We keep being asked for a tool release cylinder for belt-driven machining centre spindles: the unit that sits on top of the head and pushes the drawbar down so the tool drops free. Customers have shop air at 0.6 MPa (up to 0.8 on a good day), a 10 mm air hose and 24 V DC, and they won't add a hydraulic power unit. The push has to be at least 36 kN at 0.6 MPa. The drawbar must move 8 mm to free the tool and mustn't be driven past 12.5 mm. At rest we need at least 1.5 mm of air between us and the spinning drawbar. I'd like the tool free within a second, one signal for "released" and another for "clamped", and a return to rest if the current fails.

It bolts onto four M10 threads on an 88 mm square, over a 60 mm hole. The drawbar's end is 45 mm below that face, give or take 3 mm from head to head. Stay under 480 mm above the face. Keep the cylinder itself inside a 130 mm square so people can reach the belt; small fittings may stand out to 230 x 190 mm overall. One fitter lifts it up there, so 12 kg at most. Coolant mist and fine chips get everywhere. We want two million tool changes before new seals, and anything that needs topping up must show its level from outside.

Plan on 4,000 a year at a works cost near 280 euros, valve and signals included. We're an ordinary fluid power shop: CNC lathes and mills, grinding, assembly and test benches. Around us are sheet metal and welding firms, plastics moulders, forges, sand, investment and die foundries, extruders, heat treaters, platers and painters, plus the usual seal and pneumatics catalogues.

## Design

**What the drawbar asks for**

The tool needs 8 mm of push. I add up to 3 mm of resting gap, and 2 mm so that the "released" signal can come before the end of travel. That makes a 13 mm stroke. With the gap set between 2 and 3 mm, the drawbar moves 10 to 11 mm, and a hard stop keeps it below 12.5 mm.

The force is 36 kN at 0.6 MPa after friction. Strength is worked out at 0.8 MPa.

**36 kN from shop air**

A single air piston would need 36,000 / 0.6 = 60,000 mm², a bore of 276 mm. That is twice the permitted square. Stacked pistons of 120 mm bore, about the most that fits the square, give about 6.5 kN each on a 25 mm rod. That takes at least six, with five sealed partitions between them. They might fit the height, but that many pistons and seals works against 280 euros.

So air drives a slim plunger into trapped oil, and the oil drives a larger ram. A 100 mm air bore gives 0.6 × 7,854 = 4.7 kN. With a 20 mm plunger and a 63 mm oil bore, the force rises by (63/20)² = 9.92, to 46.8 kN before friction. I estimate 41 kN or more after it. A 50 mm oil bore with the same plunger stops at 29.5 kN. A 50 mm bore with a 16 mm plunger has the force, but its oil would reach 31 MPa at 0.8 MPa of air, against 20 MPa here.

**Hiding 145 mm of plunger travel**

What the ratio gives in force it takes in travel: 13 × 9.92 = 129 mm of sealed plunger stroke. The piston has 145 mm. The first 8.5 mm closes the oil feed, so 136.5 mm remain, 7.5 mm in reserve for oil and seals that give.

With a solid ram, the plunger would need about 124 mm of oil room above it, and this layout would stand near 557 mm. The ram is therefore hollow, with a well 22 mm wide and 137 mm deep that swallows the plunger. Height above the mounting face is 433 mm.

**Pressed oil stays in steel**

Boring the oil chamber straight into the cast body would save a piece, but any pore in the casting could then leak at 20 MPa. One piece of tempered 42CrMo4 forms the oil bore, its roof and the plunger's guide instead. Its thinnest wall round the oil is 4.4 mm, so the mean hoop stress is 20 × 31.6 / 4.375 = 144 MPa, against a yield of about 650 at this thickness. That is the plain wall; the 3 mm corner under the roof also bends at every stroke, and its fatigue has yet to be worked out.

Oil lifts this cylinder with 56 kN at 0.8 MPa, or 62 kN if the plunger's area is counted too. Nine M6 class 12.9 screws at 12 N m clamp with about 11 kN each, 100 kN together.

At rest the plunger's nose stands above the high-pressure seal, and a cup on the side feeds the chamber by gravity. The roof rises toward the plunger bore, so bubbles leave through the gallery where the cup and the bleed nipple connect. Between the plunger's oil seal and air seal lies a vented groove, which keeps air out of the oil.

**Getting the ram off the drawbar**

A return spring would oppose every release. Air does it instead: the supply that lifts the air piston also runs down a side tube to the foot and acts on the step between the 50 mm return bore and the 35 mm rod. That is 1,001 mm², or 600 N at 0.6 MPa. On release this side is exhausted.

The 5/2 valve is spring-returned on a NAMUR pad, so without current it feeds the return side. The way to the piston's top runs through a duct in the barrel's wall; its narrowest drilling is 5.5 mm.

**The column between foot and oil**

The body carries the full reaction in tension. Its 69 mm column has a 20 mm window, through which a bent striker leaves the ram, works both limit switches and stops the ram from turning. Beside the window's lower end at least 1,290 mm² remain without counting ribs: 62,300 / 1,290 = 48 MPa in plain tension, against 185 for A356-T6. The window's corners will see more, about 78 MPa by estimate. But 185 is the yield. The ram ends each stroke on a stop in the body, so the column feels only what the drawbar resists, up to the nominal 44 kN, yet two million times and more. So fatigue at those corners sizes the wall, and pulsing at 62.3 kN, 1.4 times as much, must prove it. There the corners swing by 39 MPa either side of their mean. I count on 60 MPa for the cast alloy under a reversed load, and on about 49 where it is only pulled. A 66 mm column would leave 1,010 mm² and swing by 50.

The ram's head stops on a ledge in the body. If no drawbar takes the load, 62,300 N on 753 mm² is 83 MPa, under the yield of 185. But the ledge takes whatever the drawbar leaves, two million times, and passes it through a 5 mm fillet into the wall round the oil cylinder. The stress there must be worked out, and the body pulsed with the ram on its stop, before release.

An M16 x 1.5 push bolt in the rod's end, jammed by a collar, takes up the differences between heads. The two switch dogs are set in the same way, by thread and lock nut.

**What 4,000 a year pays for**

- **Body and cover:** gravity die cast in A356, heat treated to T6 and machined on the fits. Milled from solid, the body would start as an 8 kg block and leave most of it as chips. The die asks for draft, cored bores and machining stock.
- **Barrel:** extruded 6063. The section brings the screw holes at core size and the air duct, so nobody drills 176 mm deep. It is sawn, tapped and honed. The model leaves its bore bare, and the gland's return bore too; hard anodising both against seal wear must be settled before the life test.
- **Air piston and gland:** turned 6061.
- **Plunger, ram and oil cylinder:** turned from tempered 42CrMo4 and ground where seals run. Plunger and rod are chromed.
- **Striker:** laser cut and bent with one radius.
- **Cup and lid:** moulded in translucent PP, so the level shows.

Bought parts include the valve, switches, fittings, breather, screws, seals and wear bands.

**Building it from the ram outward**

The ram goes into the body from above and the gland follows from below. Then come the foot plug, the side tube and the oil cylinder, whose flange traps the tube. The barrel, the piston with its plunger, and the cover stack on top. Striker, switches, valve, cup and push bolt finish it; then it is filled, bled and cycled. The cup's spout and the bleed nipple reach into the oil cylinder, so they come out first at service.

**Check against the brief**

- **Push, 36 kN at 0.6 MPa:** to be tested. It is 46.8 kN before friction, about 41 after it by estimate. I rate the unit at a nominal 44 kN, which needs about 0.65 MPa.
- **Drawbar travel:** met; 10 to 11 mm. At a 3 mm gap the released switch trips at 8 mm with nothing in hand, so its dog is set on the machine.
- **Resting gap:** to be tested; it is set to 2 to 3 mm, but holds only if the ram returns fully. With the drawbar's end at 45 ± 3 mm, at least 21 mm of push bolt thread stays in the ram.
- **One second:** to be tested; I estimate 0.5 s a stroke.
- **Signals:** met in number, with two limit switches; not yet in coolant mist, see below.
- **Return without current:** to be tested; the valve's spring turns the air round, but the ram's lift has only about 250 N in hand.
- **Mounting, air and voltage:** met in size; 11 mm holes on the 88 mm square, a push-in elbow for 10 mm hose, 24 V DC. The screws' grip isn't shown: each holds up to 62.3 / 4 = 15.6 kN, so their class and torque must be worked out, with the pressure under their heads on the cast foot.
- **Height:** met, 433 mm.
- **Plan:** met; the cylinder is 114 x 110 mm, and about 200 x 167 mm with fittings.
- **Mass, 12 kg:** to be tested; estimated at 9.8 kg.
- **Mist and chips, two million changes:** not met by the limit switches as drawn; the rest is to be tested. A wiper guards the rod and a scraper guards the return seal at the window. The limit switches have no stated protection class, and a wet one could report a hanging ram as clamped. Sealed switches, IP65 like the valve, must take their place and go through this test; they may cost more and need other screw holes.
- **Visible level:** met.
- **Cost:** not costed. The castings, the extruded barrel and catalogue parts serve it, but quotes and machining times must be summed against the 280 euros.

Weak spots, the first of them still open:

- The ram's 600 N lift faces about 350 N of drag, weight and switch force, though the retreating plunger can help by sucking it up with as much as 300 N. The drawbar's springs help for most of the way but not across the gap, so this needs testing first; if the ram hangs, the return step must grow. The clamped switch, once it is a sealed one, shows a ram that hangs before a 2 mm gap shrinks below 1.5 mm, provided its dog is set again for the new switch's travel, to trip only in the last 0.5 mm as now.
- The plunger's reserve is only 7.5 mm, so bleeding matters.
- The lower switch must come off to reach one foot bolt.

The model that follows still has the unsealed switches. I won't release it until the oil cylinder's corner is worked out, the column and the ram's stop have passed their pulsing, the ram has proved its return and sealed switches are fitted.

design.py (build123d, millimetres) builds the pieces and their assembly, and ends with product, the parts list, where each made piece names the folder of its shop programs. Its other words: bodies: what moves as one, the first standing still; joins: how the copies of a body hold; joints: a tree, each at 0 in the pose drawn; holds_by: the pair that keeps a setting, or hand, or load; stops: copies that meet at the end of a range; followers: pushed along until they touch; order: each copy with the way it comes from, and how far; show: about six seconds of the product at work; stands: false if it is held, hung or bolted down; mounted: what a wall, door or bench holds; part_of: the larger machine; yearly: how many are made in a year; spec: the ratings, loads, sizes and flows of such a product; fills: oil, gas, sand, potting or vacuum in a vessel, not drawn. Part 1 of 2:

FILE: design.py
"""Air-over-oil spindle tool release cylinder: 100 bore, 44 kN nominal, 13 stroke."""
from math import cos, hypot, pi, radians, sin, sqrt, tan

from build123d import *


AIR_BORE, STROKE = 100, 13
PLUNGER_D, OIL_BORE, RETURN_BORE, ROD_D = 20, 63, 50, 35
PLAY, SPIGOT_PLAY, LAND_PLAY = 0.05, 0.1, 0.3  # off the shaft: in a bush, in a seat, at a land beside a seal
APPROACH = 8.5  # plunger travel until the high-pressure seal shuts
FINE = 1.5  # pitch of the gland and push bolt
EDGE_BREAK = 0.3  # chamfer that the programs put on the body's cut edges; left out of the model
G14, G14_PITCH = 13.16, 1.337  # G1/4, ISO 228

# Body; z from the foot's underside
FOOT_Z, FOOT, FOOT_H, FOOT_R, DRAFT = 42, 110, 36, 11, 2
FOOT_FALL, FOOT_REACH = 2, 80  # the foot's top falls outward, for draft
SQUARE = 88  # foot bolts and barrel screws
BOLT_HOLE, BOLT_BORE, BOLT_SEAT = 11, 17, 24  # for the machine's M10 socket screws
COLUMN_D, RIB_X, RIB_W, FACE_Y, FACE_W = 69, 40, 8, 35, 32
WINDOW_W, WINDOW_Z, WINDOW_H = 20, 103.5, 85  # its sill lies under the gland's rim, and drains it
BLISTER_AT, BLISTER_R, BLISTER_Z, BLISTER_H = 29.5, 14, 167.5, 42
FLANGE_Z, FLANGE_D, FLANGE_EARS, TOP_Z = 189, 98, (33, 22), 233
EAR_ROOT, EAR_TIP = 84, 150  # the ears of flange and cover slope between these diameters
PAD_X, VALVE_PAD_W, CUP_PAD_W, CUP_PAD_Z = 57, 68, 60, 196
VALVE_Z, NAMUR_Y, NAMUR_Z, PORT_D = 212, 24, 32, 8  # NAMUR pad, VDI/VDE 3845
PORT_DEPTHS, M5_TAP, SWITCH_TAP, CODING_OUT = (13, 17.5), 9.5, 8.4, 2.5
RISER = (38.5, -14)  # from port B up to the room under the air piston
SWITCH_Y, SWITCH_X, SWITCH_PITCH, SWITCH_Z = 43, 1.8, 25.4, (56, 177)
CUP_Z, CUP_PITCH, CUP_SCREW_Z = 203, 47, 3
ROOF_Z, SEAT_D, FLOOR_R = 208, 72, 5  # the oil cylinder's seat, which blends into the ram's stop
PORT_Z, SPOUT_HOLE, BLEED_HOLE = 219.7, 10, 9  # the cup's spout and the bleed nipple pass through to the oil cylinder
GLAND_THREAD, GLAND_THREAD_H, GLAND_SEATS, GALLERY_TOP = 64, 7.5, (58, 54), 25.5  # stepped, so that no O-ring rubs over the drilling
RELIEF, CORE_D, CORE_END = 2.5, (51.6, 53.6), 65  # thread relief and the cored middle bore
TUBE_AT, TUBE_D, TUBE_BORE, TUBE_L, TUBE_NOTCH_Z = (24, 35), 8, 4, 227, 172
TUBE_HOLE, PLUG_SUNK, PLUG_L, TUBE_SEAT_Z = 8.5, 3, 8, (23, 34.3)  # the tube stands on the foot plug, under the oil cylinder's flange
RETURN_X, RETURN_Z, RETURN_END = 22, 19.5, 10  # drilling from the tube to the gland

# Barrel and cover
BARREL_D, BARREL_L, LOBE_W, ROOT_R, LEAD_IN = 108, 176, 20, 4, 0.5
DUCT_AT, DUCT_LOBE, DUCT_D, DUCT_SEAL = (48, 31.5), (46, 32.5), 6, 12
SLANT_D, SLANT_SPOT = 5.5, (6.5, 3.5)  # from the duct to port A; its spot face lies within the O-ring
RECESS = 1.15  # for face O-rings of 1.5
SPIGOT_H, SPIGOT_GROOVE = 5.5, (96.8, 1.4, 2.65)  # grooves are (diameter, z, width)
SCREW_HOLE, SCREW_BORE, SCREW_GRIP, BARREL_TAP = 9, 14, 8.5, 20
COVER_H, COVER_TOP_D, COVER_EARS, COVER_SLOPE, COVER_WALL, COVER_ROOM = 24, 99.5, (21, 12), 5, 5, 91
COVER_DUCT_L, COVER_DRILL_Z, COVER_DRILL_L, COVER_SLANT = 17, 9, 15, 20  # from the cover's room to its duct

# Oil cylinder: one piece of steel round all the pressed oil, which also guides the plunger; z from its roof
CYLINDER_H, CYLINDER_BOSS, CYLINDER_FLANGE, CYLINDER_FLANGE_H, ROOF_R, RUN_OUT = 43, 44, 93, 6, 3, 4
CYLINDER_PCD, CYLINDER_SCREWS, CYLINDER_TURN, CYLINDER_HOLE, CYLINDER_TAP = 83, 9, 35, 6.6, 16  # at 12 N m they clamp with 100 kN against 62 kN of oil
CYLINDER_OUTSIDE = [(70, 5.5, 20.3), (68.8, 27, 2.65)]  # waist, open to the air at the bleed nipple; O-ring
CYLINDER_INSIDE = [(27.5, 3.5, 3.2), (24, 9.2, 5), (26, 15.7, 6), (23, 23.2, 2.5), (23, 27.2, 5.8), (26, 35, 6)]  # high pressure (ISO 7425-2), gallery, oil seal, vent, band, air seal
OIL_PORT, SPOUT_SEAT, SPOUT_MOUTH, SPOUT_DEPTH, VENT_D, BLEED_D, BLEED_DEPTH, TUBE_CAP = 5, 9.5, 13, 7, 2.5, 3, 11, 5
SPIGOT_Z = TOP_Z + SPIGOT_H
CYLINDER_FLANGE_Z = SPIGOT_Z - ROOF_Z

# Air piston and plunger
PISTON_H, PISTON_D, HUB_D, HUB_H, STUD_D, STUD_L, STUD_THREAD = 13.5, 99.4, 80, 18, 14, 36.5, 12
PISTON_GROOVES = [(97, 1.3, 4.2), (92, 7.6, 4.2)]  # wear band, seal
PISTON_RECESS, RECESS_H = 94, 6  # room for the oil cylinder's screws
STUD_GROOVE, STUD_KEY, STUD_PILOT = (11.6, 9, 2), 6, (6.2, 7.5)  # a hexagon key holds the plunger against its nut
PLUNGER_L, NOSE_L, NOSE_ANGLE, NOSE_R = 172.5, 4, 15, 8  # the nose enters the high-pressure seal at each stroke
BUMPER = (26, 50, 22)  # squeezed by 2 before the piston meets the cover
TRAVEL = TOP_Z + BARREL_L - SPIGOT_H - PISTON_H + RECESS_H - ROOF_Z - CYLINDER_H

# Gland; it also forms the return bore
GLAND_H, GLAND_STEP, GLAND_FLOOR, GLAND_MOUTH, GLAND_PINS = 64, 16.5, 36.5, 38, 53
GLAND_OUTSIDE = [(54.8, 12, 2.65), (50.8, 30.5, 2.65)]  # O-rings below and above the return air
GLAND_INSIDE = [(43, 1.5, 4.15), (43, 8, 6), (38, 15.5, 5.8)]  # wiper, rod seal, band
GLAND_ROOM, GLAND_PORT, GLAND_PORT_L = (39, 23), (4, 25.5), 8  # diameter and z

# Ram, push bolt and collar; z from the rod's end
RAM_L, ROD_L, HEAD_H, WELL_D, WELL_L = 222, 64.5, 15, 22, 137
RAM_GROOVES = [(42, 66.5, 4.5), (44, 72.8, 3.2), (60, RAM_L - 13.8, 4.2), (52, RAM_L - 8.2, 4.2)]  # return seal, scraper, wear band, oil seal (ISO 7425-1)
FLAT_Y, FLAT_Z, FLAT_L, STRIKER_SCREWS = 24, 91, 30, (99.5, 109)
ROD_END_D, ROD_END_L, ROD_AF = 34, 10, 32  # the spanner flats lie under the seals' lips
HOLD_HOLE = (5, 5)  # for pin spanners, in collar and gland
PUSH_D, PUSH_L, PUSH_AF, PUSH_HEAD, PUSH_TAP = 16, 45, 18, 8.5, 38
PUSH_FLAT_Y, PUSH_FLAT_Z, PUSH_FLAT_L = 6.2, 14.5, 10
COLLAR_H = 9.5
RAM_Z = FOOT_Z + ROOF_Z - RAM_L
FLOOR_Z = ROOF_Z - HEAD_H - STROKE

# Striker and dogs; z from the striker's lower screw
SHEET, BEND_R, TAIL_W, TAIL_END, STEP_Z, STEP_OUT, SHELF_Z, SHELF_W, SHELF_OUT, SHELF_D = 2.5, 2.5, 16, 6.5, 20, 13.5, 36, 32, 37, 15
DOG_X, DOG_D, DOG_H, DOG_L, DOG_THREAD, DOG_FACES = 9, 20, 4, 22, 6, (156, 172.5)  # the lower trips its switch 2 before the stroke's end, the upper 0.5 before rest

# Limit switch; origin on its back between the screws
SWITCH_W, SWITCH_L, BUSH_END, BUTTON_TIP, BUTTON_TRAVEL = 21, 55, 41, 48.5, 7.5  # 1.5 to the trip, and 6 beyond
BUSH_X, DOG_Y = -DOG_X - SWITCH_X, SWITCH_Y + SWITCH_W / 2

# Oil cup; origin on its mounting face
CUP_WALL, CUP_BOTTOM, CUP_FLOOR, CUP_STEP, CUP_NECK, CUP_TOP, CUP_EAR, LID_H = 2.2, -6, 11, 30, 103, 111, 4, 5.5
CUP_X, CUP_RIM = -21.75, (47.5, 66, 8)
SLEEVE_D, SPOUT_L, SPOUT_TIP = 8, 27.5, (7.1, 2.5)  # steel sleeves take the screws' load, and the spout seals on its side

# 5/2 valve; origin on its NAMUR face
VALVE_T, VALVE_H, VALVE_ENDS, EXHAUST_Y, SPOOL_D, SHIFT = 27, 40, (-44.5, -36, 32, 57.5), 23.5, 10, 4
SEATS = (-17.75, -6, 6, 17.75)

UP = (Align.CENTER, Align.CENTER, Align.MIN)
CUT = Mode.SUBTRACT
CORNERS = [(x * SQUARE / 2, y * SQUARE / 2) for x, y in ((1, 1), (-1, 1), (-1, -1), (1, -1))]
SWITCH_SCREWS = [(side * SWITCH_X + s * SWITCH_PITCH / 2, z) for side, z in zip((1, -1), SWITCH_Z) for s in (-1, 1)]
NAMUR_SCREWS = [(y * NAMUR_Y / 2, VALVE_Z + z * NAMUR_Z / 2) for y, z in ((-1, 1), (1, -1), (1, 1), (-1, -1))]
CYLINDER_CIRCLE = [(p.position.X, p.position.Y) for p in PolarLocations(CYLINDER_PCD / 2, CYLINDER_SCREWS, CYLINDER_TURN)]


def turned(*points):
    """A solid of revolution about z through (diameter, z) points; a third value rounds that corner."""
    with BuildPart() as piece:
        with BuildSketch(Plane.XZ) as section:
            Polygon(*[(d / 2, z) for d, z, *_ in points], align=None)
            for d, z, radius in (p for p in points if len(p) == 3):
                fillet(section.vertices().sort_by_distance((d / 2, z))[0], radius)
        revolve(axis=Axis.Z)
    return piece.part


def ring(d1, z, width, d2):
    return turned((d1, z), (d2, z), (d2, z + width), (d1, z + width))


def drilled(at, along, *steps, point=True, above=1):
    """The room of a hole from above its mouth, in (diameter, depth) steps, with the drill's point."""
    tops = [-above] + [depth for _, depth in steps]
    wall = [p for (d, depth), top in zip(steps, tops) for p in ((d, top), (d, depth))]
    return turned((0, -above), *wall, (0, tops[-1] + 0.3 * steps[-1][0] * point)).moved(Plane(at, z_dir=along).location)


def hexagon(across, z, height):
    with BuildPart() as piece:
        with BuildSketch(Plane.XY.offset(z)):
            RegularPolygon(across / 2, 6, major_radius=False)
        extrude(amount=height)
        add(turned((0, z), (across, z), (1.2 * across, z + 0.06 * across), (1.2 * across, z + height - 0.06 * across), (across, z + height), (0, z + height)), mode=Mode.INTERSECT)
    return piece.part


def lobes(corners, duct):
    """A lobe out to each corner screw; the first is widened for the air duct."""
    with BuildSketch() as outline:
        Circle(45)
        for x, y in corners:
            SlotCenterPoint((0.6 * x, 0.6 * y), (x, y), LOBE_W)
        if duct:
            SlotCenterPoint((Vector(DUCT_LOBE) + Vector(CORNERS[0])) / 2, DUCT_LOBE, LOBE_W)
    return outline.sketch


def ears(corners, duct, heights, cone):
    """Drafted lobes on z = 0 with sloping tops (heights at the root and at the tip), blended into a cone (diameter, height)."""
    with BuildPart() as piece:
        with BuildSketch():
            add(lobes(corners, duct))
        extrude(amount=heights[0], taper=DRAFT)
        add(turned((0, 0), (EAR_TIP, 0), (EAR_TIP, heights[1]), (EAR_ROOT, heights[0]), (0, heights[0])), mode=Mode.INTERSECT)
        slope = piece.faces().filter_by(lambda f: 0.9 < f.normal_at().Z < 0.99).edges()
        fillet(slope.filter_by(lambda e: hypot(e.center().X, e.center().Y) > 52), 1.2)
        if not duct:
            with BuildSketch():
                add(lobes(CORNERS[:1], True))
            extrude(amount=cone[1], taper=DRAFT)
        add(turned((0, 0), (BARREL_D, 0), cone, (0, cone[1])))
        on_cone = lambda p: 0.1 < p.Z < cone[1] - 0.1 and abs(p.Y) > 1 and abs(2 * hypot(p.X, p.Y) - BARREL_D + (BARREL_D - cone[0]) * p.Z / cone[1]) < 0.04
        fillet([e for e in piece.edges() if all(on_cone(e @ t) for t in (0.2, 0.5, 0.8))], ROOT_R)
    return piece.part


def body_form():
    """The outside of the body, drafted toward four sides."""
    with BuildPart() as flange:
        add(ears(CORNERS, True, FLANGE_EARS, (FLANGE_D, TOP_Z - FLANGE_Z)).mirror(Plane.XY.offset(TOP_Z / 2)))
        add(turned((0, FLANGE_Z - 1.3), (FLANGE_D, FLANGE_Z), (0, FLANGE_Z)))
        for side, width, z in ((1, VALVE_PAD_W, FLANGE_Z + 1.5), (-1, CUP_PAD_W, CUP_PAD_Z)):
            with BuildSketch(Plane.YZ.offset(side * PAD_X)), Locations((0, z)):
                RectangleRounded(width, 60, 3, align=(Align.CENTER, Align.MIN))
            extrude(amount=-side * 27, taper=-DRAFT)
        split(bisect_by=Plane.XY.offset(TOP_Z), keep=Keep.BOTTOM)
    with BuildPart() as form:
        with BuildSketch():
            RectangleRounded(FOOT, FOOT, FOOT_R)
        extrude(amount=FOOT_H, taper=DRAFT)
        add(turned((0, 0), (2 * FOOT_REACH, 0), (2 * FOOT_REACH, FOOT_H - FOOT_FALL), (0, FOOT_H)), mode=Mode.INTERSECT)
        with BuildSketch(Plane.XY.offset(1)) as column:
            Circle(COLUMN_D / 2)
            for turn, out, width in ((0, RIB_X, RIB_W), (90, RIB_X, RIB_W), (180, RIB_X, RIB_W), (270, FACE_Y, FACE_W)):
                with PolarLocations(out, 1, turn):
                    Polygon((0, -width / 2), (0, width / 2), (-15, width / 2 + 1.5), (-15, -width / 2 - 1.5), align=None)
            fillet([v for v in column.vertices() if hypot(v.X, v.Y) > COLUMN_D / 2 + 1], 1.5)
            fillet([v for v in column.vertices() if hypot(v.X, v.Y) < COLUMN_D / 2 + 0.01 and abs(v.Y) > 1], 4)
        extrude(amount=FLANGE_Z)
        fillet([e for e in form.edges() if FOOT_H - 2 < e.center().Z < FOOT_H and hypot(e.center().X, e.center().Y) < RIB_X + 2], 3)
        with BuildSketch(Plane.XZ):  # the column flares round the oil bore
            with BuildLine():
                ThreePointArc((COLUMN_D / 2 - 1, 135), (36, 156), (44, FLANGE_Z + 1))
                Polyline((44, FLANGE_Z + 1), (0, FLANGE_Z + 1), (0, 135), (COLUMN_D / 2 - 1, 135))
            make_face()
        revolve(axis=Axis.Z)
        with BuildPart(mode=Mode.PRIVATE) as blister:
            with BuildSketch(Plane.XZ):
                with BuildLine():
                    tip = EllipticalCenterArc((0, BLISTER_Z), BLISTER_R, BLISTER_H, start_angle=270, arc_size=90)
                    Polyline(tip @ 1, (BLISTER_R, FLANGE_Z + 2), (0, FLANGE_Z + 2), tip @ 0)
                make_face()
            revolve(axis=Axis.Z)
        with PolarLocations(BLISTER_AT, 4, 45):
            add(blister.part.rotate(Axis.Z, 180))
        add(flange.part)
        with BuildSketch(Plane.YZ):  # room for the upper switch
            Polygon((1.2 - SWITCH_Y, 150), (1.2 - SWITCH_Y, 198), (-60, 202), (-60, 150), align=None)
        extrude(amount=32, both=True, mode=CUT)
        with BuildSketch(Plane.XZ.offset(SWITCH_Y)), Locations(SWITCH_SCREWS):
            Circle(5)
        extrude(amount=-18, taper=-4)
        with BuildSketch(Plane.XZ.offset(20)), Locations((0, WINDOW_Z)):
            RectangleRounded(WINDOW_W - 1, WINDOW_H, 9)
        extrude(amount=25, taper=-DRAFT, mode=CUT)
        with BuildSketch(Plane.XY.offset(120)), Locations(TUBE_AT):  # room for the side tube
            Circle(TUBE_D / 2 + 0.8)
            Polygon((-4.7, -0.5), (4.7, -0.5), (6.5, 15), (-6.5, 15), align=None)
        extrude(amount=TUBE_NOTCH_Z - 120, mode=CUT)
        with BuildPart(mode=Mode.PRIVATE) as scoop:
            for z, deep, long in ((24.5, 1, 58), (28, 12, 62), (FOOT_H, 21, 71)):
                with BuildSketch(Plane.XY.offset(z)):
                    Rectangle(deep, long)
            loft()
        with PolarLocations(FOOT / 2 - 0.2, 4):
            add(scoop.part, mode=CUT)
        with BuildSketch(Plane.XZ.offset(FOOT / 2)), Locations((0, 12.5)):  # name panel
            RectangleRounded(52, 13, 1.5)
        extrude(amount=-2.2, taper=15, mode=CUT)
    return form.part


SPIGOT = [(AIR_BORE - SPIGOT_PLAY, 0), (AIR_BORE - SPIGOT_PLAY, SPIGOT_H - 0.5), (AIR_BORE - 1, SPIGOT_H)]
GLAND_RELIEF = (GLAND_THREAD + 0.4, GLAND_THREAD_H, RELIEF)
GLAND_SHOULDER = GLAND_THREAD_H + RELIEF
UPPER_BORE = [(SEAT_D + 1.2, SPIGOT_Z), (SEAT_D, SPIGOT_Z - 1.2), (SEAT_D, FLOOR_Z, FLOOR_R), (CORE_D[1], FLOOR_Z)]
LOWER_BORE = [(GLAND_THREAD, 0), (GLAND_THREAD, GLAND_SHOULDER), (GLAND_SEATS[0] + 1.2, GLAND_SHOULDER), (GLAND_SEATS[0], GLAND_SHOULDER + 1.2), (GLAND_SEATS[0], GALLERY_TOP),
              (GLAND_SEATS[1], GALLERY_TOP + 4), (GLAND_SEATS[1], CORE_END - 0.5), (CORE_D[0], CORE_END + 2)]
TUBE_CONE = (TUBE_HOLE / 2 + LEAD_IN) / tan(radians(30))  # lead-in for the side tube's O-rings
TUBE_Z = PLUG_SUNK + PLUG_L
DUCT_MOUTH = Vector(*DUCT_AT, TOP_Z - RECESS)
DUCT_DRILL = Vector(DUCT_AT[0], NAMUR_Y / 2, VALVE_Z) - DUCT_MOUTH  # slants from the O-ring's recess to port A
COVER_WAY = Vector(*DUCT_AT, hypot(*DUCT_AT) * tan(radians(COVER_SLANT))).normalized()
COVER_DRILL = Vector(DUCT_AT).normalized() * (COVER_ROOM / 2 - 2.5) + Vector(0, 0, COVER_DRILL_Z)


def make_body():
    with BuildPart() as body:
        add(body_form())
        add(turned((0, 0), *SPIGOT, (0, SPIGOT_H)).moved(Pos(0, 0, TOP_Z)))
        add(ring(*SPIGOT_GROOVE, AIR_BORE + 1).moved(Pos(0, 0, TOP_Z)), mode=CUT)
        add([turned((0, SPIGOT_Z), *UPPER_BORE, *LOWER_BORE[::-1], (0, 0)), ring(*GLAND_RELIEF, 0)], mode=CUT)
        for x, y in CORNERS:
            add([ring(BOLT_HOLE, 0, BOLT_SEAT, 0).moved(Pos(x, y)), ring(BOLT_BORE, BOLT_SEAT, FOOT_H - BOLT_SEAT, 0).moved(Pos(x, y)),
                 drilled((x, y, 201), (0, 0, 1), (SCREW_BORE, TOP_Z - SCREW_GRIP - 201), (SCREW_HOLE, TOP_Z - 201), point=False)], mode=CUT)
        holes = [drilled((x, -SWITCH_Y, z), (0, 1, 0), (4, SWITCH_TAP), (3.3, SWITCH_TAP + 1.1), point=False) for x, z in SWITCH_SCREWS]
        holes += [drilled((PAD_X, y, z), (-1, 0, 0), (5, M5_TAP), (4.2, M5_TAP + 2)) for y, z in NAMUR_SCREWS]
        holes += [drilled((-PAD_X, s * CUP_PITCH / 2, CUP_Z + CUP_SCREW_Z), (1, 0, 0), (5, M5_TAP), (4.2, M5_TAP + 2)) for s in (-1, 1)]
        holes += [drilled((x, y, SPIGOT_Z), (0, 0, -1), (6, CYLINDER_TAP), (5, CYLINDER_TAP + 2)) for x, y in CYLINDER_CIRCLE]
        holes += [
            drilled((PAD_X, NAMUR_Y / 2, VALVE_Z), (-1, 0, 0), (PORT_D, PORT_DEPTHS[0])),  # port A, up to the duct
            drilled(DUCT_MOUTH, DUCT_DRILL, SLANT_SPOT, (SLANT_D, DUCT_DRILL.length), above=SLANT_SPOT[0]),
            drilled((*DUCT_AT, TOP_Z), (0, 0, -1), (DUCT_SEAL, RECESS), point=False),
            drilled((PAD_X, -NAMUR_Y / 2, VALVE_Z), (-1, 0, 0), (PORT_D, PORT_DEPTHS[1])),  # port B, up under the air piston
            drilled((*RISER, SPIGOT_Z), (0, 0, -1), (DUCT_D, SPIGOT_Z - VALVE_Z + 1)),
            drilled((*TUBE_AT, SPIGOT_Z), (0, 0, -1), (TUBE_HOLE, SPIGOT_Z - TUBE_NOTCH_Z)),  # return air
            drilled((*TUBE_AT, 0), (0, 0, 1), (10.5, PLUG_SUNK), (10, TUBE_Z + 3), (9, TUBE_SEAT_Z[0]), (TUBE_HOLE, FOOT_H)),
            *[turned((0, -TUBE_CONE), (TUBE_HOLE + 2 * LEAD_IN, 0), (0, 0)).moved(Pos(*TUBE_AT, z)) for z in (SPIGOT_Z, TUBE_SEAT_Z[1] + LEAD_IN / tan(radians(30)))],
            drilled((RETURN_X, FOOT / 2, RETURN_Z), (0, -1, 0), (6, 9), (5, FOOT / 2 - RETURN_END)),
            drilled((-PAD_X, 0, PORT_Z), (1, 0, 0), (SPOUT_HOLE, PAD_X - SEAT_D / 2 + 1)),
            drilled((0, BARREL_D / 2, PORT_Z), (0, -1, 0), (BLEED_HOLE, (BARREL_D - SEAT_D) / 2 + 1))]
        add(holes, mode=CUT)
    return body.part


def barrel_section():
    with BuildSketch() as section:
        add(lobes(CORNERS, True))
        Circle(BARREL_D / 2)
        fillet([v for v in section.vertices() if abs(hypot(v.X, v.Y) - BARREL_D / 2) < 0.01 and abs(v.Y) > 1], ROOT_R)
        with Locations(CORNERS):
            Circle(6.8 / 2, mode=CUT)  # core size of M8
        with Locations(DUCT_AT):
            Circle(DUCT_D / 2, mode=CUT)
    return section.sketch


def make_barrel():
    mouth, lead = AIR_BORE + 2 * LEAD_IN, LEAD_IN / tan(radians(30))
    with BuildPart() as barrel:
        extrude(barrel_section(), BARREL_L)
        add(turned((0, 0), (mouth, 0), (AIR_BORE, lead), (AIR_BORE, BARREL_L - lead), (mouth, BARREL_L), (0, BARREL_L)), mode=CUT)
        with Locations(CORNERS):
            add([ring(8, z, BARREL_TAP, 0) for z in (0, BARREL_L - BARREL_TAP)], mode=CUT)
    return barrel.part


def cover_form():
    """The cover above the barrel's end: three low ears, and a tall one over the duct."""
    with BuildPart() as cover:
        add(ears(CORNERS[1:], False, COVER_EARS, (COVER_TOP_D, COVER_H)))
        split(bisect_by=Plane(Rot(0, 0, 45) * Pos(COVER_TOP_D / 2 + 2, 0, COVER_H) * Rot(0, COVER_SLOPE, 0)), keep=Keep.BOTTOM)
        top = cover.faces().filter_by(lambda f: f.normal_at().Z > 0.99 and f.center().Z > COVER_EARS[0]).edges()
        fillet([e for e in top if top.count(e) == 1], 1.2)
    return cover.part


def cover_room():
    """What the die leaves hollow for the piston's hub and nut."""
    return turned((0, -SPIGOT_H - 2), (COVER_ROOM + 0.2, -SPIGOT_H - 2), (COVER_ROOM - 2, COVER_H - COVER_WALL, 3), (0, COVER_H - COVER_WALL))


def make_cover():
    with BuildPart() as cover:
        add(cover_form())
        add(turned((0, 0), *SPIGOT, (0, SPIGOT_H)).moved(Rot(180, 0, 0)))
        add(ring(*SPIGOT_GROOVE, AIR_BORE + 1).moved(Rot(180, 0, 0)), mode=CUT)
        add(cover_room(), mode=CUT)
        with Locations(CORNERS):
            add(drilled((0, 0, COVER_H), (0, 0, -1), (SCREW_BORE, COVER_H - SCREW_GRIP), (SCREW_HOLE, COVER_H), point=False), mode=CUT)
        add([drilled((*DUCT_AT, 0), (0, 0, 1), (DUCT_SEAL, RECESS), (DUCT_D, COVER_DUCT_L)), drilled(COVER_DRILL, COVER_WAY, (DUCT_D, COVER_DRILL_L))], mode=CUT)
    return cover.part


PISTON = [(PISTON_D - 0.8, 0), (PISTON_D, 0.4), (PISTON_D, PISTON_H - 0.4), (PISTON_D - 0.8, PISTON_H), (HUB_D + 8, PISTON_H), (HUB_D, HUB_H)]
PISTON_BORE = [(PISTON_RECESS, 0), (PISTON_RECESS, RECESS_H), (STUD_D + 1, RECESS_H), (STUD_D, RECESS_H + 1), (STUD_D, HUB_H)]
NOSE_D = PLUNGER_D - PLAY - 2 * NOSE_L * tan(radians(NOSE_ANGLE))
PLUNGER = [(NOSE_D / 2, -PLUNGER_L - 1), (NOSE_D, -PLUNGER_L, 1), (PLUNGER_D - PLAY, NOSE_L - PLUNGER_L, NOSE_R), (PLUNGER_D - PLAY, RECESS_H), (STUD_D - PLAY, RECESS_H), (STUD_D - PLAY, HUB_H - 3),
           (STUD_THREAD, HUB_H - 1), (STUD_THREAD, STUD_L - 1.2), (STUD_THREAD - 2.4, STUD_L)]
SKIRT_Z = FLOOR_Z + 1 - ROOF_Z
CYLINDER = [(SEAT_D - 6, SKIRT_Z), (SEAT_D - PLAY, SKIRT_Z + 4), (SEAT_D - PLAY, CYLINDER_FLANGE_Z), (CYLINDER_FLANGE, CYLINDER_FLANGE_Z), (CYLINDER_FLANGE, CYLINDER_FLANGE_Z + CYLINDER_FLANGE_H),
            (CYLINDER_BOSS + 4, CYLINDER_FLANGE_Z + CYLINDER_FLANGE_H), (CYLINDER_BOSS, CYLINDER_H)]
OIL_ROOM = [(OIL_BORE + 1.2, SKIRT_Z), (OIL_BORE, SKIRT_Z + 1.6), (OIL_BORE, -RUN_OUT - 0.6), (OIL_BORE + 0.2, -RUN_OUT), (OIL_BORE + 0.2, 0, ROOF_R), (OIL_BORE - 11, 0),
            (PLUNGER_D + 2, 1)]  # the roof rises, so that air leaves by the plunger's bore and the gallery
PLUNGER_BORE = [(PLUNGER_D + 2, CYLINDER_INSIDE[0][1] + 1), (PLUNGER_D + LAND_PLAY, CYLINDER_INSIDE[0][1] + 1), (PLUNGER_D + LAND_PLAY, CYLINDER_H - 1), (PLUNGER_D + 1.5, CYLINDER_H)]
GALLERY_Z, VENT_Z = PORT_Z - ROOF_Z, CYLINDER_INSIDE[3][1] + VENT_D / 2
RADIAL_L = (SEAT_D - PLUNGER_D) / 2 - 1  # of the drillings to the gallery and the vent
GLAND = [(GLAND_THREAD - 1, 0), (GLAND_THREAD, 0.5), (GLAND_THREAD, GLAND_THREAD_H), (GLAND_THREAD - 2, GLAND_THREAD_H + 1), (GLAND_THREAD - 2, GLAND_SHOULDER),
         (GLAND_SEATS[0] - PLAY, GLAND_SHOULDER), (GLAND_SEATS[0] - PLAY, GLAND_STEP - 1), (GLAND_SEATS[1] - SPIGOT_PLAY, GLAND_STEP), (GLAND_SEATS[1] - SPIGOT_PLAY, GLAND_H - 0.5), (GLAND_SEATS[1] - 1, GLAND_H)]
GLAND_BORE = [(GLAND_MOUTH, 0), (GLAND_MOUTH, GLAND_INSIDE[0][1] + 1), (ROD_D + LAND_PLAY, GLAND_INSIDE[0][1] + 1), (ROD_D + LAND_PLAY, GLAND_ROOM[1]), GLAND_ROOM, (GLAND_ROOM[0], GLAND_FLOOR),
              (RETURN_BORE, GLAND_FLOOR), (RETURN_BORE, GLAND_H - 1.5), (RETURN_BORE + 1.2, GLAND_H)]
SHANK_D, HEAD_D = RETURN_BORE - 2 * LAND_PLAY, OIL_BORE - LAND_PLAY  # only the two bands touch, so the ram lines itself up
RAM = [(ROD_END_D - 3, 0), (ROD_END_D, 2), (ROD_END_D, ROD_END_L + 0.5), (ROD_D - PLAY, ROD_END_L + 2.5), (ROD_D - PLAY, ROD_L), (SHANK_D - 1, ROD_L), (SHANK_D, ROD_L + 0.5),
       (SHANK_D, RAM_L - HEAD_H, 1.5), (HEAD_D - 0.8, RAM_L - HEAD_H), (HEAD_D, RAM_L - HEAD_H + 0.4), (HEAD_D, RAM_L - ROOF_R), (HEAD_D - 2 * ROOF_R, RAM_L)]
PUSH_BOLT = [(PUSH_AF, 0), (PUSH_AF + 2, 0.6), (PUSH_AF + 2, PUSH_HEAD - 0.6), (PUSH_AF, PUSH_HEAD), (PUSH_D, PUSH_HEAD), (PUSH_D, PUSH_HEAD + PUSH_L - 1), (PUSH_D - 2, PUSH_HEAD + PUSH_L)]
PUSH_RELIEF = (PUSH_D - 2.2, PUSH_HEAD, 2.5)
COLLAR = [(ROD_D - 2, 0), (ROD_D, 1), (ROD_D, COLLAR_H - 1), (ROD_D - 2, COLLAR_H)]
COLLAR_HOLES = [((x * ROD_D / 2, y * ROD_D / 2, COLLAR_H / 2), (-x, -y, 0)) for x, y in ((1, 0), (0, 1))]  # mouth and way
DOG = [(DOG_D - 1.6, 0), (DOG_D, 0.8), (DOG_D, DOG_H - 0.8), (DOG_D - 1.6, DOG_H), (DOG_THREAD, DOG_H), (DOG_THREAD, DOG_L - 0.7), (DOG_THREAD - 1.4, DOG_L)]
DOG_RELIEF = (DOG_THREAD - 1.4, DOG_H, 1.6)
TUBE_FOOT = TUBE_SEAT_Z[0] - TUBE_Z  # turned down and cross drilled, so that the air gets out whichever way it is turned
TUBE = [(TUBE_D - 2, 0), (TUBE_D - 2, TUBE_FOOT), (TUBE_D, TUBE_FOOT + 1), (TUBE_D, TUBE_L - 0.4), (TUBE_D - 0.8, TUBE_L)]
TUBE_GROOVES, TUBE_PORT = [(6.1, z, 2) for z in (TUBE_FOOT + 3, TUBE_L - 6)], 3  # both ends float on O-rings


def make_air_piston():
    with BuildPart() as piston:
        add(turned(*PISTON, *PISTON_BORE[::-1]))
        add([ring(*groove, AIR_BORE) for groove in PISTON_GROOVES], mode=CUT)
    return piston.part


def make_plunger():
    with BuildPart() as plunger:
        add(turned((0, PLUNGER[0][1]), *PLUNGER, (0, STUD_L)))
        add([ring(*STUD_GROOVE, PLUNGER_D), drilled((0, 0, STUD_L), (0, 0, -1), STUD_PILOT)], mode=CUT)
        with BuildSketch(Plane.XY.offset(STUD_L)):
            RegularPolygon(STUD_KEY / 2 + PLAY, 6, major_radius=False)
        extrude(amount=-STUD_KEY, mode=CUT)
    return plunger.part


def make_oil_cylinder():
    with BuildPart() as cylinder:
        add(turned(*CYLINDER, *PLUNGER_BORE[::-1], *OIL_ROOM[::-1]))
        add([ring(*groove, SEAT_D) for groove in CYLINDER_OUTSIDE] + [ring(*groove, 0) for groove in CYLINDER_INSIDE], mode=CUT)
        port, bleed = ((-SEAT_D / 2, 0, GALLERY_Z), (1, 0, 0)), ((0, SEAT_D / 2, GALLERY_Z), (0, -1, 0))
        add([drilled(*port, (SPOUT_SEAT, SPOUT_DEPTH)), drilled(*port, (OIL_PORT, RADIAL_L)), turned((0, -SPOUT_MOUTH / 2), (SPOUT_MOUTH, 0), (0, 0)).moved(Pos(port[0]) * Rot(0, -90, 0)),
             drilled(*bleed, (8, BLEED_DEPTH - 2), (6.8, BLEED_DEPTH)), drilled(*bleed, (BLEED_D, RADIAL_L)), drilled((0, SEAT_D / 2, VENT_Z), (0, -1, 0), (VENT_D, RADIAL_L))], mode=CUT)
        for d, places in ((CYLINDER_HOLE, CYLINDER_CIRCLE), (DUCT_D, [RISER]), (TUBE_CAP, [TUBE_AT])):  # screws, air from port B, air to the side tube
            with Locations(places):
                add(ring(d, CYLINDER_FLANGE_Z, CYLINDER_FLANGE_H, 0), mode=CUT)
    return cylinder.part


def make_gland():
    with BuildPart() as gland:
        add(turned(*GLAND, *GLAND_BORE[::-1]))
        add([ring(*groove, GLAND_THREAD) for groove in GLAND_OUTSIDE] + [ring(*groove, 0) for groove in GLAND_INSIDE], mode=CUT)
        add(drilled((GLAND_SEATS[1] / 2, 0, GLAND_PORT[1]), (-1, 0, 0), (GLAND_PORT[0], GLAND_PORT_L)), mode=CUT)
        with PolarLocations(GLAND_PINS / 2, 2):  # for a pin spanner: 40 N m, greased, clamps with three times the air's load
            add(drilled((0, 0, 0), (0, 0, 1), HOLD_HOLE), mode=CUT)
    return gland.part


def make_ram():
    with BuildPart() as ram:
        add(turned((0, 0), *RAM, (0, RAM_L)))
        add([ring(*groove, OIL_BORE) for groove in RAM_GROOVES], mode=CUT)
        add([drilled((0, 0, RAM_L), (0, 0, -1), (WELL_D, WELL_L)), drilled((0, 0, 0), (0, 0, 1), (PUSH_D, PUSH_TAP), (PUSH_D - FINE, PUSH_TAP + 5))], mode=CUT)
        with Locations((0, -FLAT_Y, FLAT_Z)):
            Box(30, 5, FLAT_L, align=(Align.CENTER, Align.MAX, Align.MIN), mode=CUT)
        add([drilled((0, -FLAT_Y, z), (0, 1, 0), (4, 7.8), (3.3, 9)) for z in STRIKER_SCREWS], mode=CUT)
        with PolarLocations(ROD_AF / 2, 2):
            Box(5, ROD_D, ROD_END_L, align=(Align.MIN, Align.CENTER, Align.MIN), mode=CUT)
    return ram.part


def make_push_bolt():
    with BuildPart() as bolt:
        with BuildSketch():
            RegularPolygon(PUSH_AF / 2, 6, major_radius=False)
        extrude(amount=PUSH_HEAD + PUSH_L)
        add(turned((0, 0), *PUSH_BOLT, (0, PUSH_HEAD + PUSH_L)), mode=Mode.INTERSECT)
        add(ring(*PUSH_RELIEF, ROD_D), mode=CUT)
        with Locations((0, -PUSH_FLAT_Y, PUSH_FLAT_Z)):
            Box(PUSH_D, 3, PUSH_FLAT_L, align=(Align.CENTER, Align.MAX, Align.MIN), mode=CUT)
    return bolt.part


def make_lock_collar():
    with BuildPart() as collar:
        add(turned((PUSH_D, 0), *COLLAR, (PUSH_D, COLLAR_H)))
        add([drilled(*hole, HOLD_HOLE) for hole in COLLAR_HOLES], mode=CUT)
    return collar.part


def make_side_tube():
    with BuildPart() as tube:
        add(turned((TUBE_BORE, 0), *TUBE, (TUBE_BORE, TUBE_L)))
        add([ring(*groove, TUBE_D + 1) for groove in TUBE_GROOVES] + [drilled((0, TUBE_D / 2, RETURN_Z - TUBE_Z), (0, -1, 0), (TUBE_PORT, TUBE_D))], mode=CUT)
    return tube.part


def make_switch_dog():
    with BuildPart() as dog:
        add(turned((0, 0), *DOG, (0, DOG_L)))
        add(ring(*DOG_RELIEF, DOG_D), mode=CUT)
    return dog.part


def make_striker():
    t = SHEET / 2
    with BuildPart() as striker:
        with BuildSketch(Plane.YZ):
            with BuildLine():
                FilletPolyline((-t, 0), (-t, STEP_Z + t), (-STEP_OUT - t, STEP_Z + t), (-STEP_OUT - t, SHELF_Z + t), (-SHELF_OUT + 1, SHELF_Z + t), radius=BEND_R + t)
            trace(line_width=SHEET)
        extrude(amount=TAIL_W / 2, both=True)
        with BuildSketch(Plane.XZ), Locations((0, TAIL_W / 2 - TAIL_END)):
            Circle(TAIL_W / 2)
        extrude(amount=SHEET)
        with BuildSketch(Plane.XY.offset(SHELF_Z)), Locations((0, SHELF_D / 2 - SHELF_OUT)):
            RectangleRounded(SHELF_W, SHELF_D, 3)
        extrude(amount=SHEET)
        add([drilled((0, 0, z - STRIKER_SCREWS[0]), (0, -1, 0), (4.5, SHEET)) for z in STRIKER_SCREWS], mode=CUT)
        add([drilled((s * DOG_X, FLAT_Y - DOG_Y, SHELF_Z), (0, 0, 1), (DOG_THREAD, SHEET)) for s in (-1, 1)], mode=CUT)  # tapped; the lock nuts take 2 N m
    return striker.part


def cup_shape(inset):
    """The cup's outside, or with inset its room: sump, belly, tall vessel and rim."""
    sump = [(CUP_BOTTOM, -19.4, 34.6, 34, 4), (CUP_FLOOR + 1, -19.4, 35.4, 35, 4)]  # z, middle, depth, width, corner
    belly = [(CUP_FLOOR, -19.4, 35.8, 50, 5), (CUP_STEP + 1, -19.5, 36.4, 51, 5)]
    vessel = [(CUP_STEP, -20, 37.8, 52.8, 5), (CUP_NECK, -20.8, 41.6, 58, 5)]
    rim = [(CUP_NECK - 0.8, -20.8, 41.4, 57.8, 5), (CUP_NECK, CUP_X, *CUP_RIM), (CUP_TOP, CUP_X, CUP_RIM[0] + 0.3, CUP_RIM[1] + 0.3, CUP_RIM[2])]
    with BuildPart() as shape:
        for rows in (sump, belly, vessel, rim):
            for z, x, deep, wide, corner in rows:
                with BuildSketch(Plane.XY.offset(z + inset)), Locations((x, 0)):
                    RectangleRounded(deep - 2 * inset, wide - 2 * inset, corner - inset)
            loft(ruled=True)
    return shape.part


SPOUT_AT = Pos(0, 0, PORT_Z - CUP_Z) * Rot(0, 90, 0)
SPOUT = [(SPOUT_SEAT + 0.1, -2), (SPOUT_SEAT - 0.4, SPOUT_L - SPOUT_TIP[1]), (SPOUT_TIP[0], SPOUT_L - SPOUT_TIP[1]), (SPOUT_TIP[0], SPOUT_L)]


def cup_holes():
    """The spout's bore, and the holes for the two sleeves."""
    bore = turned((0, -6), (OIL_PORT - 1, -6), (OIL_PORT - 0.3, SPOUT_L + 1), (0, SPOUT_L + 1)).moved(SPOUT_AT)
    return [bore, *[drilled((0, s * CUP_PITCH / 2, CUP_SCREW_Z), (-1, 0, 0), (SLEEVE_D, CUP_EAR), point=False) for s in (-1, 1)]]


def make_oil_cup():
    with BuildPart() as cup:
        add(cup_shape(0))
        with BuildSketch(Plane.XY.offset(CUP_FLOOR + 1)):
            Rectangle(CUP_EAR, CUP_PAD_W, align=(Align.MAX, Align.CENTER))
        with BuildSketch(Plane.XY.offset(CUP_BOTTOM)):
            Rectangle(CUP_EAR - 0.2, CUP_PAD_W - 1, align=(Align.MAX, Align.CENTER))
        loft()
        with BuildSketch(Plane.YZ), Locations([(s * CUP_PITCH / 3, CUP_FLOOR) for s in (-1, 1)]):  # two ribs bear on the pad, so that it can't rock
            Rectangle(1.6, CUP_STEP - CUP_FLOOR - 2, align=(Align.CENTER, Align.MIN))
        extrude(amount=-2)
        add(turned((0, -2), *SPOUT, (0, SPOUT_L)).moved(SPOUT_AT))
        add([cup_shape(CUP_WALL), *cup_holes()], mode=CUT)
    return cup.part


def make_cup_lid():
    deep, wide, corner = CUP_RIM
    with BuildPart() as lid:
        with BuildSketch():
            RectangleRounded(deep - 1, wide - 1, corner - 0.5)
        extrude(amount=LID_H, taper=DRAFT)
        with BuildSketch():  # the tongue that locates it for welding
            RectangleRounded(deep - 4.3, wide - 4.3, corner - CUP_WALL)
        extrude(amount=-3, taper=DRAFT)
        with BuildSketch(Plane.XY.offset(-3)):
            RectangleRounded(deep - 7, wide - 7, corner - 3.5)
        extrude(amount=3 + LID_H - CUP_WALL, taper=1, mode=CUT)
        add(turned((0, -1), (18, -1), (18.4, LID_H - 1), (21, LID_H - 1), (20.6, LID_H + 1.5), (0, LID_H + 1.5)))
        add(ring(G14, -1, LID_H + 2.5, 0), mode=CUT)
    return lid.part


# Bought parts
def make_cap_screw(d, length):
    head, key = {4: (7, 3), 5: (8.5, 4), 6: (10, 5), 8: (13, 6)}[d]
    with BuildPart() as screw:
        add(turned((0, -length), (d - 1, -length), (d, 0.5 - length), (d, 0), (head, 0), (head, 0.9 * d), (0.9 * head, d), (0, d)))
        with BuildSketch(Plane.XY.offset(d)):
            RegularPolygon(key / 2, 6, major_radius=False)
        extrude(amount=-0.55 * d, mode=CUT)
    return screw.part


def make_plug(d, length):
    with BuildPart() as plug:
        add(turned((0, -length), (d - 1.2, -length), (d, 0.6 - length), (d, 0), (0, 0)))
        with BuildSketch():
            RegularPolygon(d / 4, 6, major_radius=False)
        extrude(amount=-0.39 * d, mode=CUT)
    return plug.part


def make_nut(d, across, height, insert=0):
    with BuildPart() as nut:
        add(hexagon(across, 0, height))
        if insert:
            add(turned((0, height), (0.94 * across, height), (0.8 * across, height + insert), (0, height + insert)))
        add(ring(d, 0, height + insert, 0), mode=CUT)
    return nut.part


def make_o_ring(bore, cord):
    with BuildPart() as seal:
        Torus((bore + cord) / 2, cord / 2)
    return seal.part


def make_u_cup(bore, outside, height, spread=0.06):
    """Heel on z = 0, lips up and spread as they are when free; light lips for air."""
    s = outside - bore
    return turned((bore + 0.1, 0), (outside - 0.1, 0), (outside + spread * s, 0.8 * height), (outside - 0.02 * s, height), (outside - 0.34 * s, height), (outside - 0.46 * s, 0.5 * height),
                  (bore + 0.46 * s, 0.5 * height), (bore + 0.34 * s, height), (bore + 0.02 * s, height), (bore - spread * s, 0.8 * height))


def make_ring_seal(bore, outside, height, spread=0.06):
    """A compact seal that works both ways, on a narrow crown; middle plane at z = 0."""
    s, h = outside - bore, height / 2
    return turned((bore + 0.25 * s, -h), (outside - 0.25 * s, -h), (outside + spread * s, -0.2 * h), (outside + spread * s, 0.2 * h),
                  (outside - 0.25 * s, h), (bore + 0.25 * s, h), (bore - spread * s, 0.2 * h), (bore - spread * s, -0.2 * h))


def make_wear_band(bore, outside, height):
    with BuildPart() as band:
        add(ring(bore, 0, height, outside))
        Box(outside, 1.5, height, align=(Align.MIN, Align.CENTER, Align.MIN), mode=CUT)
    return band.part


def make_bleed_nipple():
    """Its cone on z = 0."""
    with BuildPart() as nipple:
        add([turned((0, -0.5), (BLEED_D - 1, -0.5), (6, 1.5), (6, 4), (8, 5), (8, 14), (7, 14), (7, 35), (5, 35), (5, 38), (6.5, 38), (5, 42), (0, 42)), hexagon(8, 30, 5)])
        add([ring(2.5, 2, 40, 0), drilled((3, 0, 3), (-1, 0, 0), (1.5, 3))], mode=CUT)
    return nipple.part


def make_label():
    with BuildPart() as label:
        add(ring(BARREL_D, 0, 56, BARREL_D + 0.3))
        with BuildSketch(Plane.XZ), Locations((0, 28)):
            RectangleRounded(53, 56, 3)
        extrude(amount=BARREL_D, mode=Mode.INTERSECT)
    return label.part


def block(x, y, z, corner=0.0, axis=Axis.Y):
    """A box between two values of each of x, y and z, with the edges along axis rounded."""
    with BuildPart() as piece:
        with Locations((x[0], y[0], z[0])):
            Box(x[1] - x[0], y[1] - y[0], z[1] - z[0], align=Align.MIN)
        if corner:
            fillet(piece.edges().filter_by(axis), corner)
    return piece.part


ALONG_Y = Pos(VALVE_T / 2, 0, 0) * Rot(-90, 0, 0)  # from z to the valve's spool axis
VALVE_X, VALVE_HIGH = (0, VALVE_T), (-VALVE_H / 2, VALVE_H / 2)


def make_valve_body():
    with BuildPart() as valve:
        add(block(VALVE_X, VALVE_ENDS[1:3], VALVE_HIGH, 0.8))
        walls = (-30, *SEATS, 30)
        add([ring(d, y, long, 0).moved(ALONG_Y) for d, y, long in [(SPOOL_D, -34, 64.5)] + [(15, a + 0.75, b - a - 1.5) for a, b in zip(walls, walls[1:])]], mode=CUT)
        for y in (-EXHAUST_Y, 0, EXHAUST_Y):
            add(drilled((VALVE_T / 2, y, -VALVE_H / 2), (0, 0, 1), (G14, 10), (PORT_D, 15), point=False), mode=CUT)
        for s in (-1, 1):
            add([drilled((0, s * NAMUR_Y / 2, 0), (1, 0, 0), (20, 1.5), (PORT_D, 9), point=False),
                 drilled((VALVE_T, s * NAMUR_Y / 2, -s * NAMUR_Z / 2), (-1, 0, 0), (5.5, VALVE_T))], mode=CUT)
            with BuildSketch(Plane.YZ.offset(VALVE_T)):  # the screw heads lie in notches
                SlotCenterPoint((s * NAMUR_Y / 2, -s * VALVE_H / 2), (s * NAMUR_Y / 2, -s * NAMUR_Z / 2), 9.2)
            extrude(amount=-5, mode=CUT)
        add(drilled((0, NAMUR_Y / 2, NAMUR_Z / 2), (1, 0, 0), (5.5, CODING_OUT + 1), point=False), mode=CUT)  # for the coding stud
    return valve.part


def make_valve_spool():
    with BuildPart() as spool:
        add(ring(5, SHIFT - 34, 64.5 - SHIFT, 0))
        add([ring(SPOOL_D - PLAY, y - 1 + SHIFT * (k % 2), 2, 0) for k, y in enumerate(SEATS)])
    return spool.part.moved(ALONG_Y)


def make_valve_cap():
    with BuildPart() as cap:
        add(block(VALVE_X, VALVE_ENDS[:2], VALVE_HIGH, 1.5))
        for x, z in ((6, 14), (VALVE_T - 6, -14)):
            add(drilled((x, VALVE_ENDS[0], z), (0, 1, 0), (7, 3), point=False), mode=CUT)
    return cap.part


def make_valve_cap_screw():
    with BuildPart() as screw:
        add(turned((0, 0), (5.5, 0), (5.5, 1.2), (3.5, 2.2), (0, 2.2)))
        with Locations((0, 0, 1.2)):
            Box(3, 0.7, 1, align=UP, mode=CUT)
            Box(0.7, 3, 1, align=UP, mode=CUT)
    return screw.part


def make_valve_coil():
    with BuildPart() as coil:
        add(block((2.5, 24.5), (VALVE_ENDS[3], 89), (-11.5, 18.5), 2))
        with BuildSketch(Plane.XZ.offset(-89)), Locations((VALVE_T / 2, 1)):  # its fluted nut
            Circle(9)
            with PolarLocations(10, 10):
                Circle(2, mode=CUT)
        extrude(amount=-8)
    return coil.part


def make_valve_plug():
    with BuildPart() as plug:
        add(block((3, 24), (60, 88), (18.5, 49), 1.5, Axis.Z))
        add(drilled((VALVE_T / 2, 76, 49), (0, 0, -1), (6, 2), point=False), mode=CUT)
        with Locations(Pos(0, 0, 41) * ALONG_Y):  # cable gland
            add([ring(17.5, 46.5, 14, 0), hexagon(16, 41, 5.5)])
            add(ring(10, 41, 12, 0), mode=CUT)
    return plug.part

def make_silencer():
    with BuildPart() as silencer:
        add([ring(G14, 0, 8, 0), hexagon(15, -6, 6), turned((0, -6), (11.5, -6), (9.5, -19.5), (0, -19.5))])
        add(ring(6.5, -17.5, 26, 0), mode=CUT)
    return silencer.part


def make_elbow_stud():
    with BuildPart() as stud:
        add([ring(G14, 0, 8, 0), hexagon(15, -5, 5), ring(11, -13, 8, 0)])
        add(ring(PORT_D, -13, 21, 0), mode=CUT)
    return stud.part


def make_elbow():
    with BuildPart() as elbow:
        add(ring(15, 0, 14.5, 0))
        Sphere(7.5, rotation=(0, 0, 180))
        with BuildSketch(Plane.XZ):  # rib round the bend
            RectangleRounded(17.5, 17.5, 7)
        extrude(amount=0.75, both=True)
        with Locations(Rot(0, 90, 0)):
            add(turned((0, 0), (14.6, 0), (14.6, 8), (19, 10), (19, 21), (18, 21), (18, 23), (13, 23), (13, 24.5), (18, 24.5), (18, 26.5), (0, 26.5)))
            add(turned((0, -4), (PORT_D, -4), (PORT_D, 9), (10, 9), (10, 26.5), (0, 26.5)), mode=CUT)
        add([ring(PORT_D - 0.5, 0, 14.5, 0), ring(11, 6.5, 8, 0)], mode=CUT)
    return elbow.part


def make_breather():
    with BuildPart() as breather:
        add([ring(G14, -7, 7, 0), hexagon(17, 0, 3), turned((0, 3), (18, 3), (18, 7), (16, 8), (0, 8))])
        add([ring(5, -7, 13, 0), drilled((9, 0, 5), (-1, 0, 0), (1.5, 9))], mode=CUT)
    return breather.part


SWITCH_ENDS = (1.2 - SWITCH_L / 2, 1.2 + SWITCH_L / 2)


def make_switch_cover():
    with BuildPart() as cover:
        add(block((SWITCH_ENDS[0] + 1.5, SWITCH_ENDS[1]), (-18.5, -2.5), (-20, -11), 1, Axis.X))
        with BuildSketch(Plane.YZ.offset(SWITCH_ENDS[0] + 1.5)), Locations((-SWITCH_W / 2, 0)):
            Polygon((-8, -20), (8, -20), (8, -5), (3, 2), (-3, 2), (-8, -5), align=None)
        extrude(amount=-1.8)
        add(block((SWITCH_ENDS[1], SWITCH_ENDS[1] + 5), (-19.5, -1.5), (-20, -1), 5, Axis.X))
        with Locations(Pos(SWITCH_ENDS[1] + 5, -SWITCH_W / 2, -10.5) * Rot(0, 90, 0)):  # cable grommet
            add(turned((6, 0), (15, 0), (12, 9), (10.5, 10), (6, 10)))
    return cover.part


def make_switch_body():
    with BuildPart() as switch:
        add([block(SWITCH_ENDS, (-SWITCH_W, 0), (-11, 12), 0.8, Axis.Z), block(SWITCH_ENDS, (1 - SWITCH_W, -1), (12, 21.5), 1.5)])
        add([drilled((s * SWITCH_PITCH / 2, 0, 0), (0, -1, 0), (4.3, SWITCH_W)) for s in (-1, 1)] + [make_switch_cover()], mode=CUT)
    return switch.part


def make_switch_head():
    with BuildPart() as head:
        add(block(SWITCH_ENDS, (-SWITCH_W, 0), (5, 24), 2, Axis.X))
        add([block((-40, 40), (1 - SWITCH_W, -1), (0, 23), 1, Axis.X), block((-40, 40), (-30, 1), (0, 12))], mode=CUT)
    return head.part


def make_switch_bush():
    with BuildPart() as bush:
        add([ring(12, 24, BUSH_END - 24, 0), hexagon(16, 25.3, 3), ring(18, 28.3, 1.2, 0), hexagon(16, 29.5, 3)])
        add([ring(7.9, 30, 20, 0), ring(9.6, 30, BUTTON_TRAVEL + 2, 0)], mode=CUT)
    return bush.part


def make_switch_button():
    return turned((0, 30 + BUTTON_TRAVEL), (9.5, 30 + BUTTON_TRAVEL), (9.5, 32 + BUTTON_TRAVEL), (7.8, 32 + BUTTON_TRAVEL), (7.8, BUTTON_TIP - 1), (3, BUTTON_TIP), (0, BUTTON_TIP))


def up(z):
    return Pos(0, 0, z)


def middle(groove):
    return up(groove[1] + groove[2] / 2)


def lips_up(groove):
    return up(groove[1])


def lips_down(groove):
    return up(groove[1] + groove[2]) * FLIP


FLIP, TO_FRONT, TO_BACK, TO_RIGHT, TO_LEFT = Rot(180, 0, 0), Rot(90, 0, 0), Rot(-90, 0, 0), Rot(0, 90, 0), Rot(0, -90, 0)
PISTON_Z = FOOT_Z + TOP_Z + BARREL_L - SPIGOT_H - PISTON_H
PRESSED = DOG_FACES[1] - (FOOT_Z + SWITCH_Z[1] - BUTTON_TIP)  # the upper switch, at rest

if __name__ == "__main__":
    body, ram, piston = up(FOOT_Z), up(RAM_Z), up(PISTON_Z)
    top, cylinder = body * up(TOP_Z), body * up(ROOF_Z)
    cover, tube = top * up(BARREL_L), body * Pos(*TUBE_AT, TUBE_Z)
    valve, cup = body * Pos(PAD_X, 0, VALVE_Z), body * Pos(-PAD_X, 0, CUP_Z)
    lid, inlet = cup * Pos(CUP_X, 0, CUP_TOP), valve * Pos(VALVE_T / 2, 0, -VALVE_H / 2)
    switches = [body * Pos(SWITCH_X, -SWITCH_Y, SWITCH_Z[0]), body * Pos(-SWITCH_X, -SWITCH_Y, SWITCH_Z[1]) * Rot(0, 180, 0)]
    bushes = [s * Pos(BUSH_X, -SWITCH_W / 2) for s in switches]
    switch_seats = [body * Pos(x, -SWITCH_Y - SWITCH_W, z) * TO_FRONT for x, z in SWITCH_SCREWS]
    striker = ram * Pos(0, -FLAT_Y, STRIKER_SCREWS[0])
    striker_seats = [ram * Pos(0, -FLAT_Y - SHEET, z) * TO_FRONT for z in STRIKER_SCREWS]
    cup_seats = [cup * Pos(-CUP_EAR, s * CUP_PITCH / 2, CUP_SCREW_Z) * TO_LEFT for s in (-1, 1)]
    dogs = [Pos(-DOG_X, -DOG_Y, DOG_FACES[0]), Pos(DOG_X, -DOG_Y, DOG_FACES[1]) * FLIP]
    shelf = striker * Pos(0, FLAT_Y - DOG_Y, SHELF_Z)
    assembly = Compound(children=[
        body * make_body(),  # Body-1
        top * make_barrel(),  # Barrel-1
        cover * make_cover(),  # Cover-1
        top * up(51) * make_label(),  # Rating label-1
        *[p * Pos(c) * up(SCREW_GRIP) * make_cap_screw(8, 25) for p in (top * FLIP, cover) for c in CORNERS],  # Barrel screw
        *[p * middle(SPIGOT_GROOVE) * make_o_ring(96, 2) for p in (top, cover * FLIP)],  # Barrel O-ring
        *[Pos(DUCT_AT) * p * up(RECESS / 2) * make_o_ring(9, 1.5) for p in (top * FLIP, cover)],  # Duct O-ring
        piston * make_air_piston(),  # Air piston-1
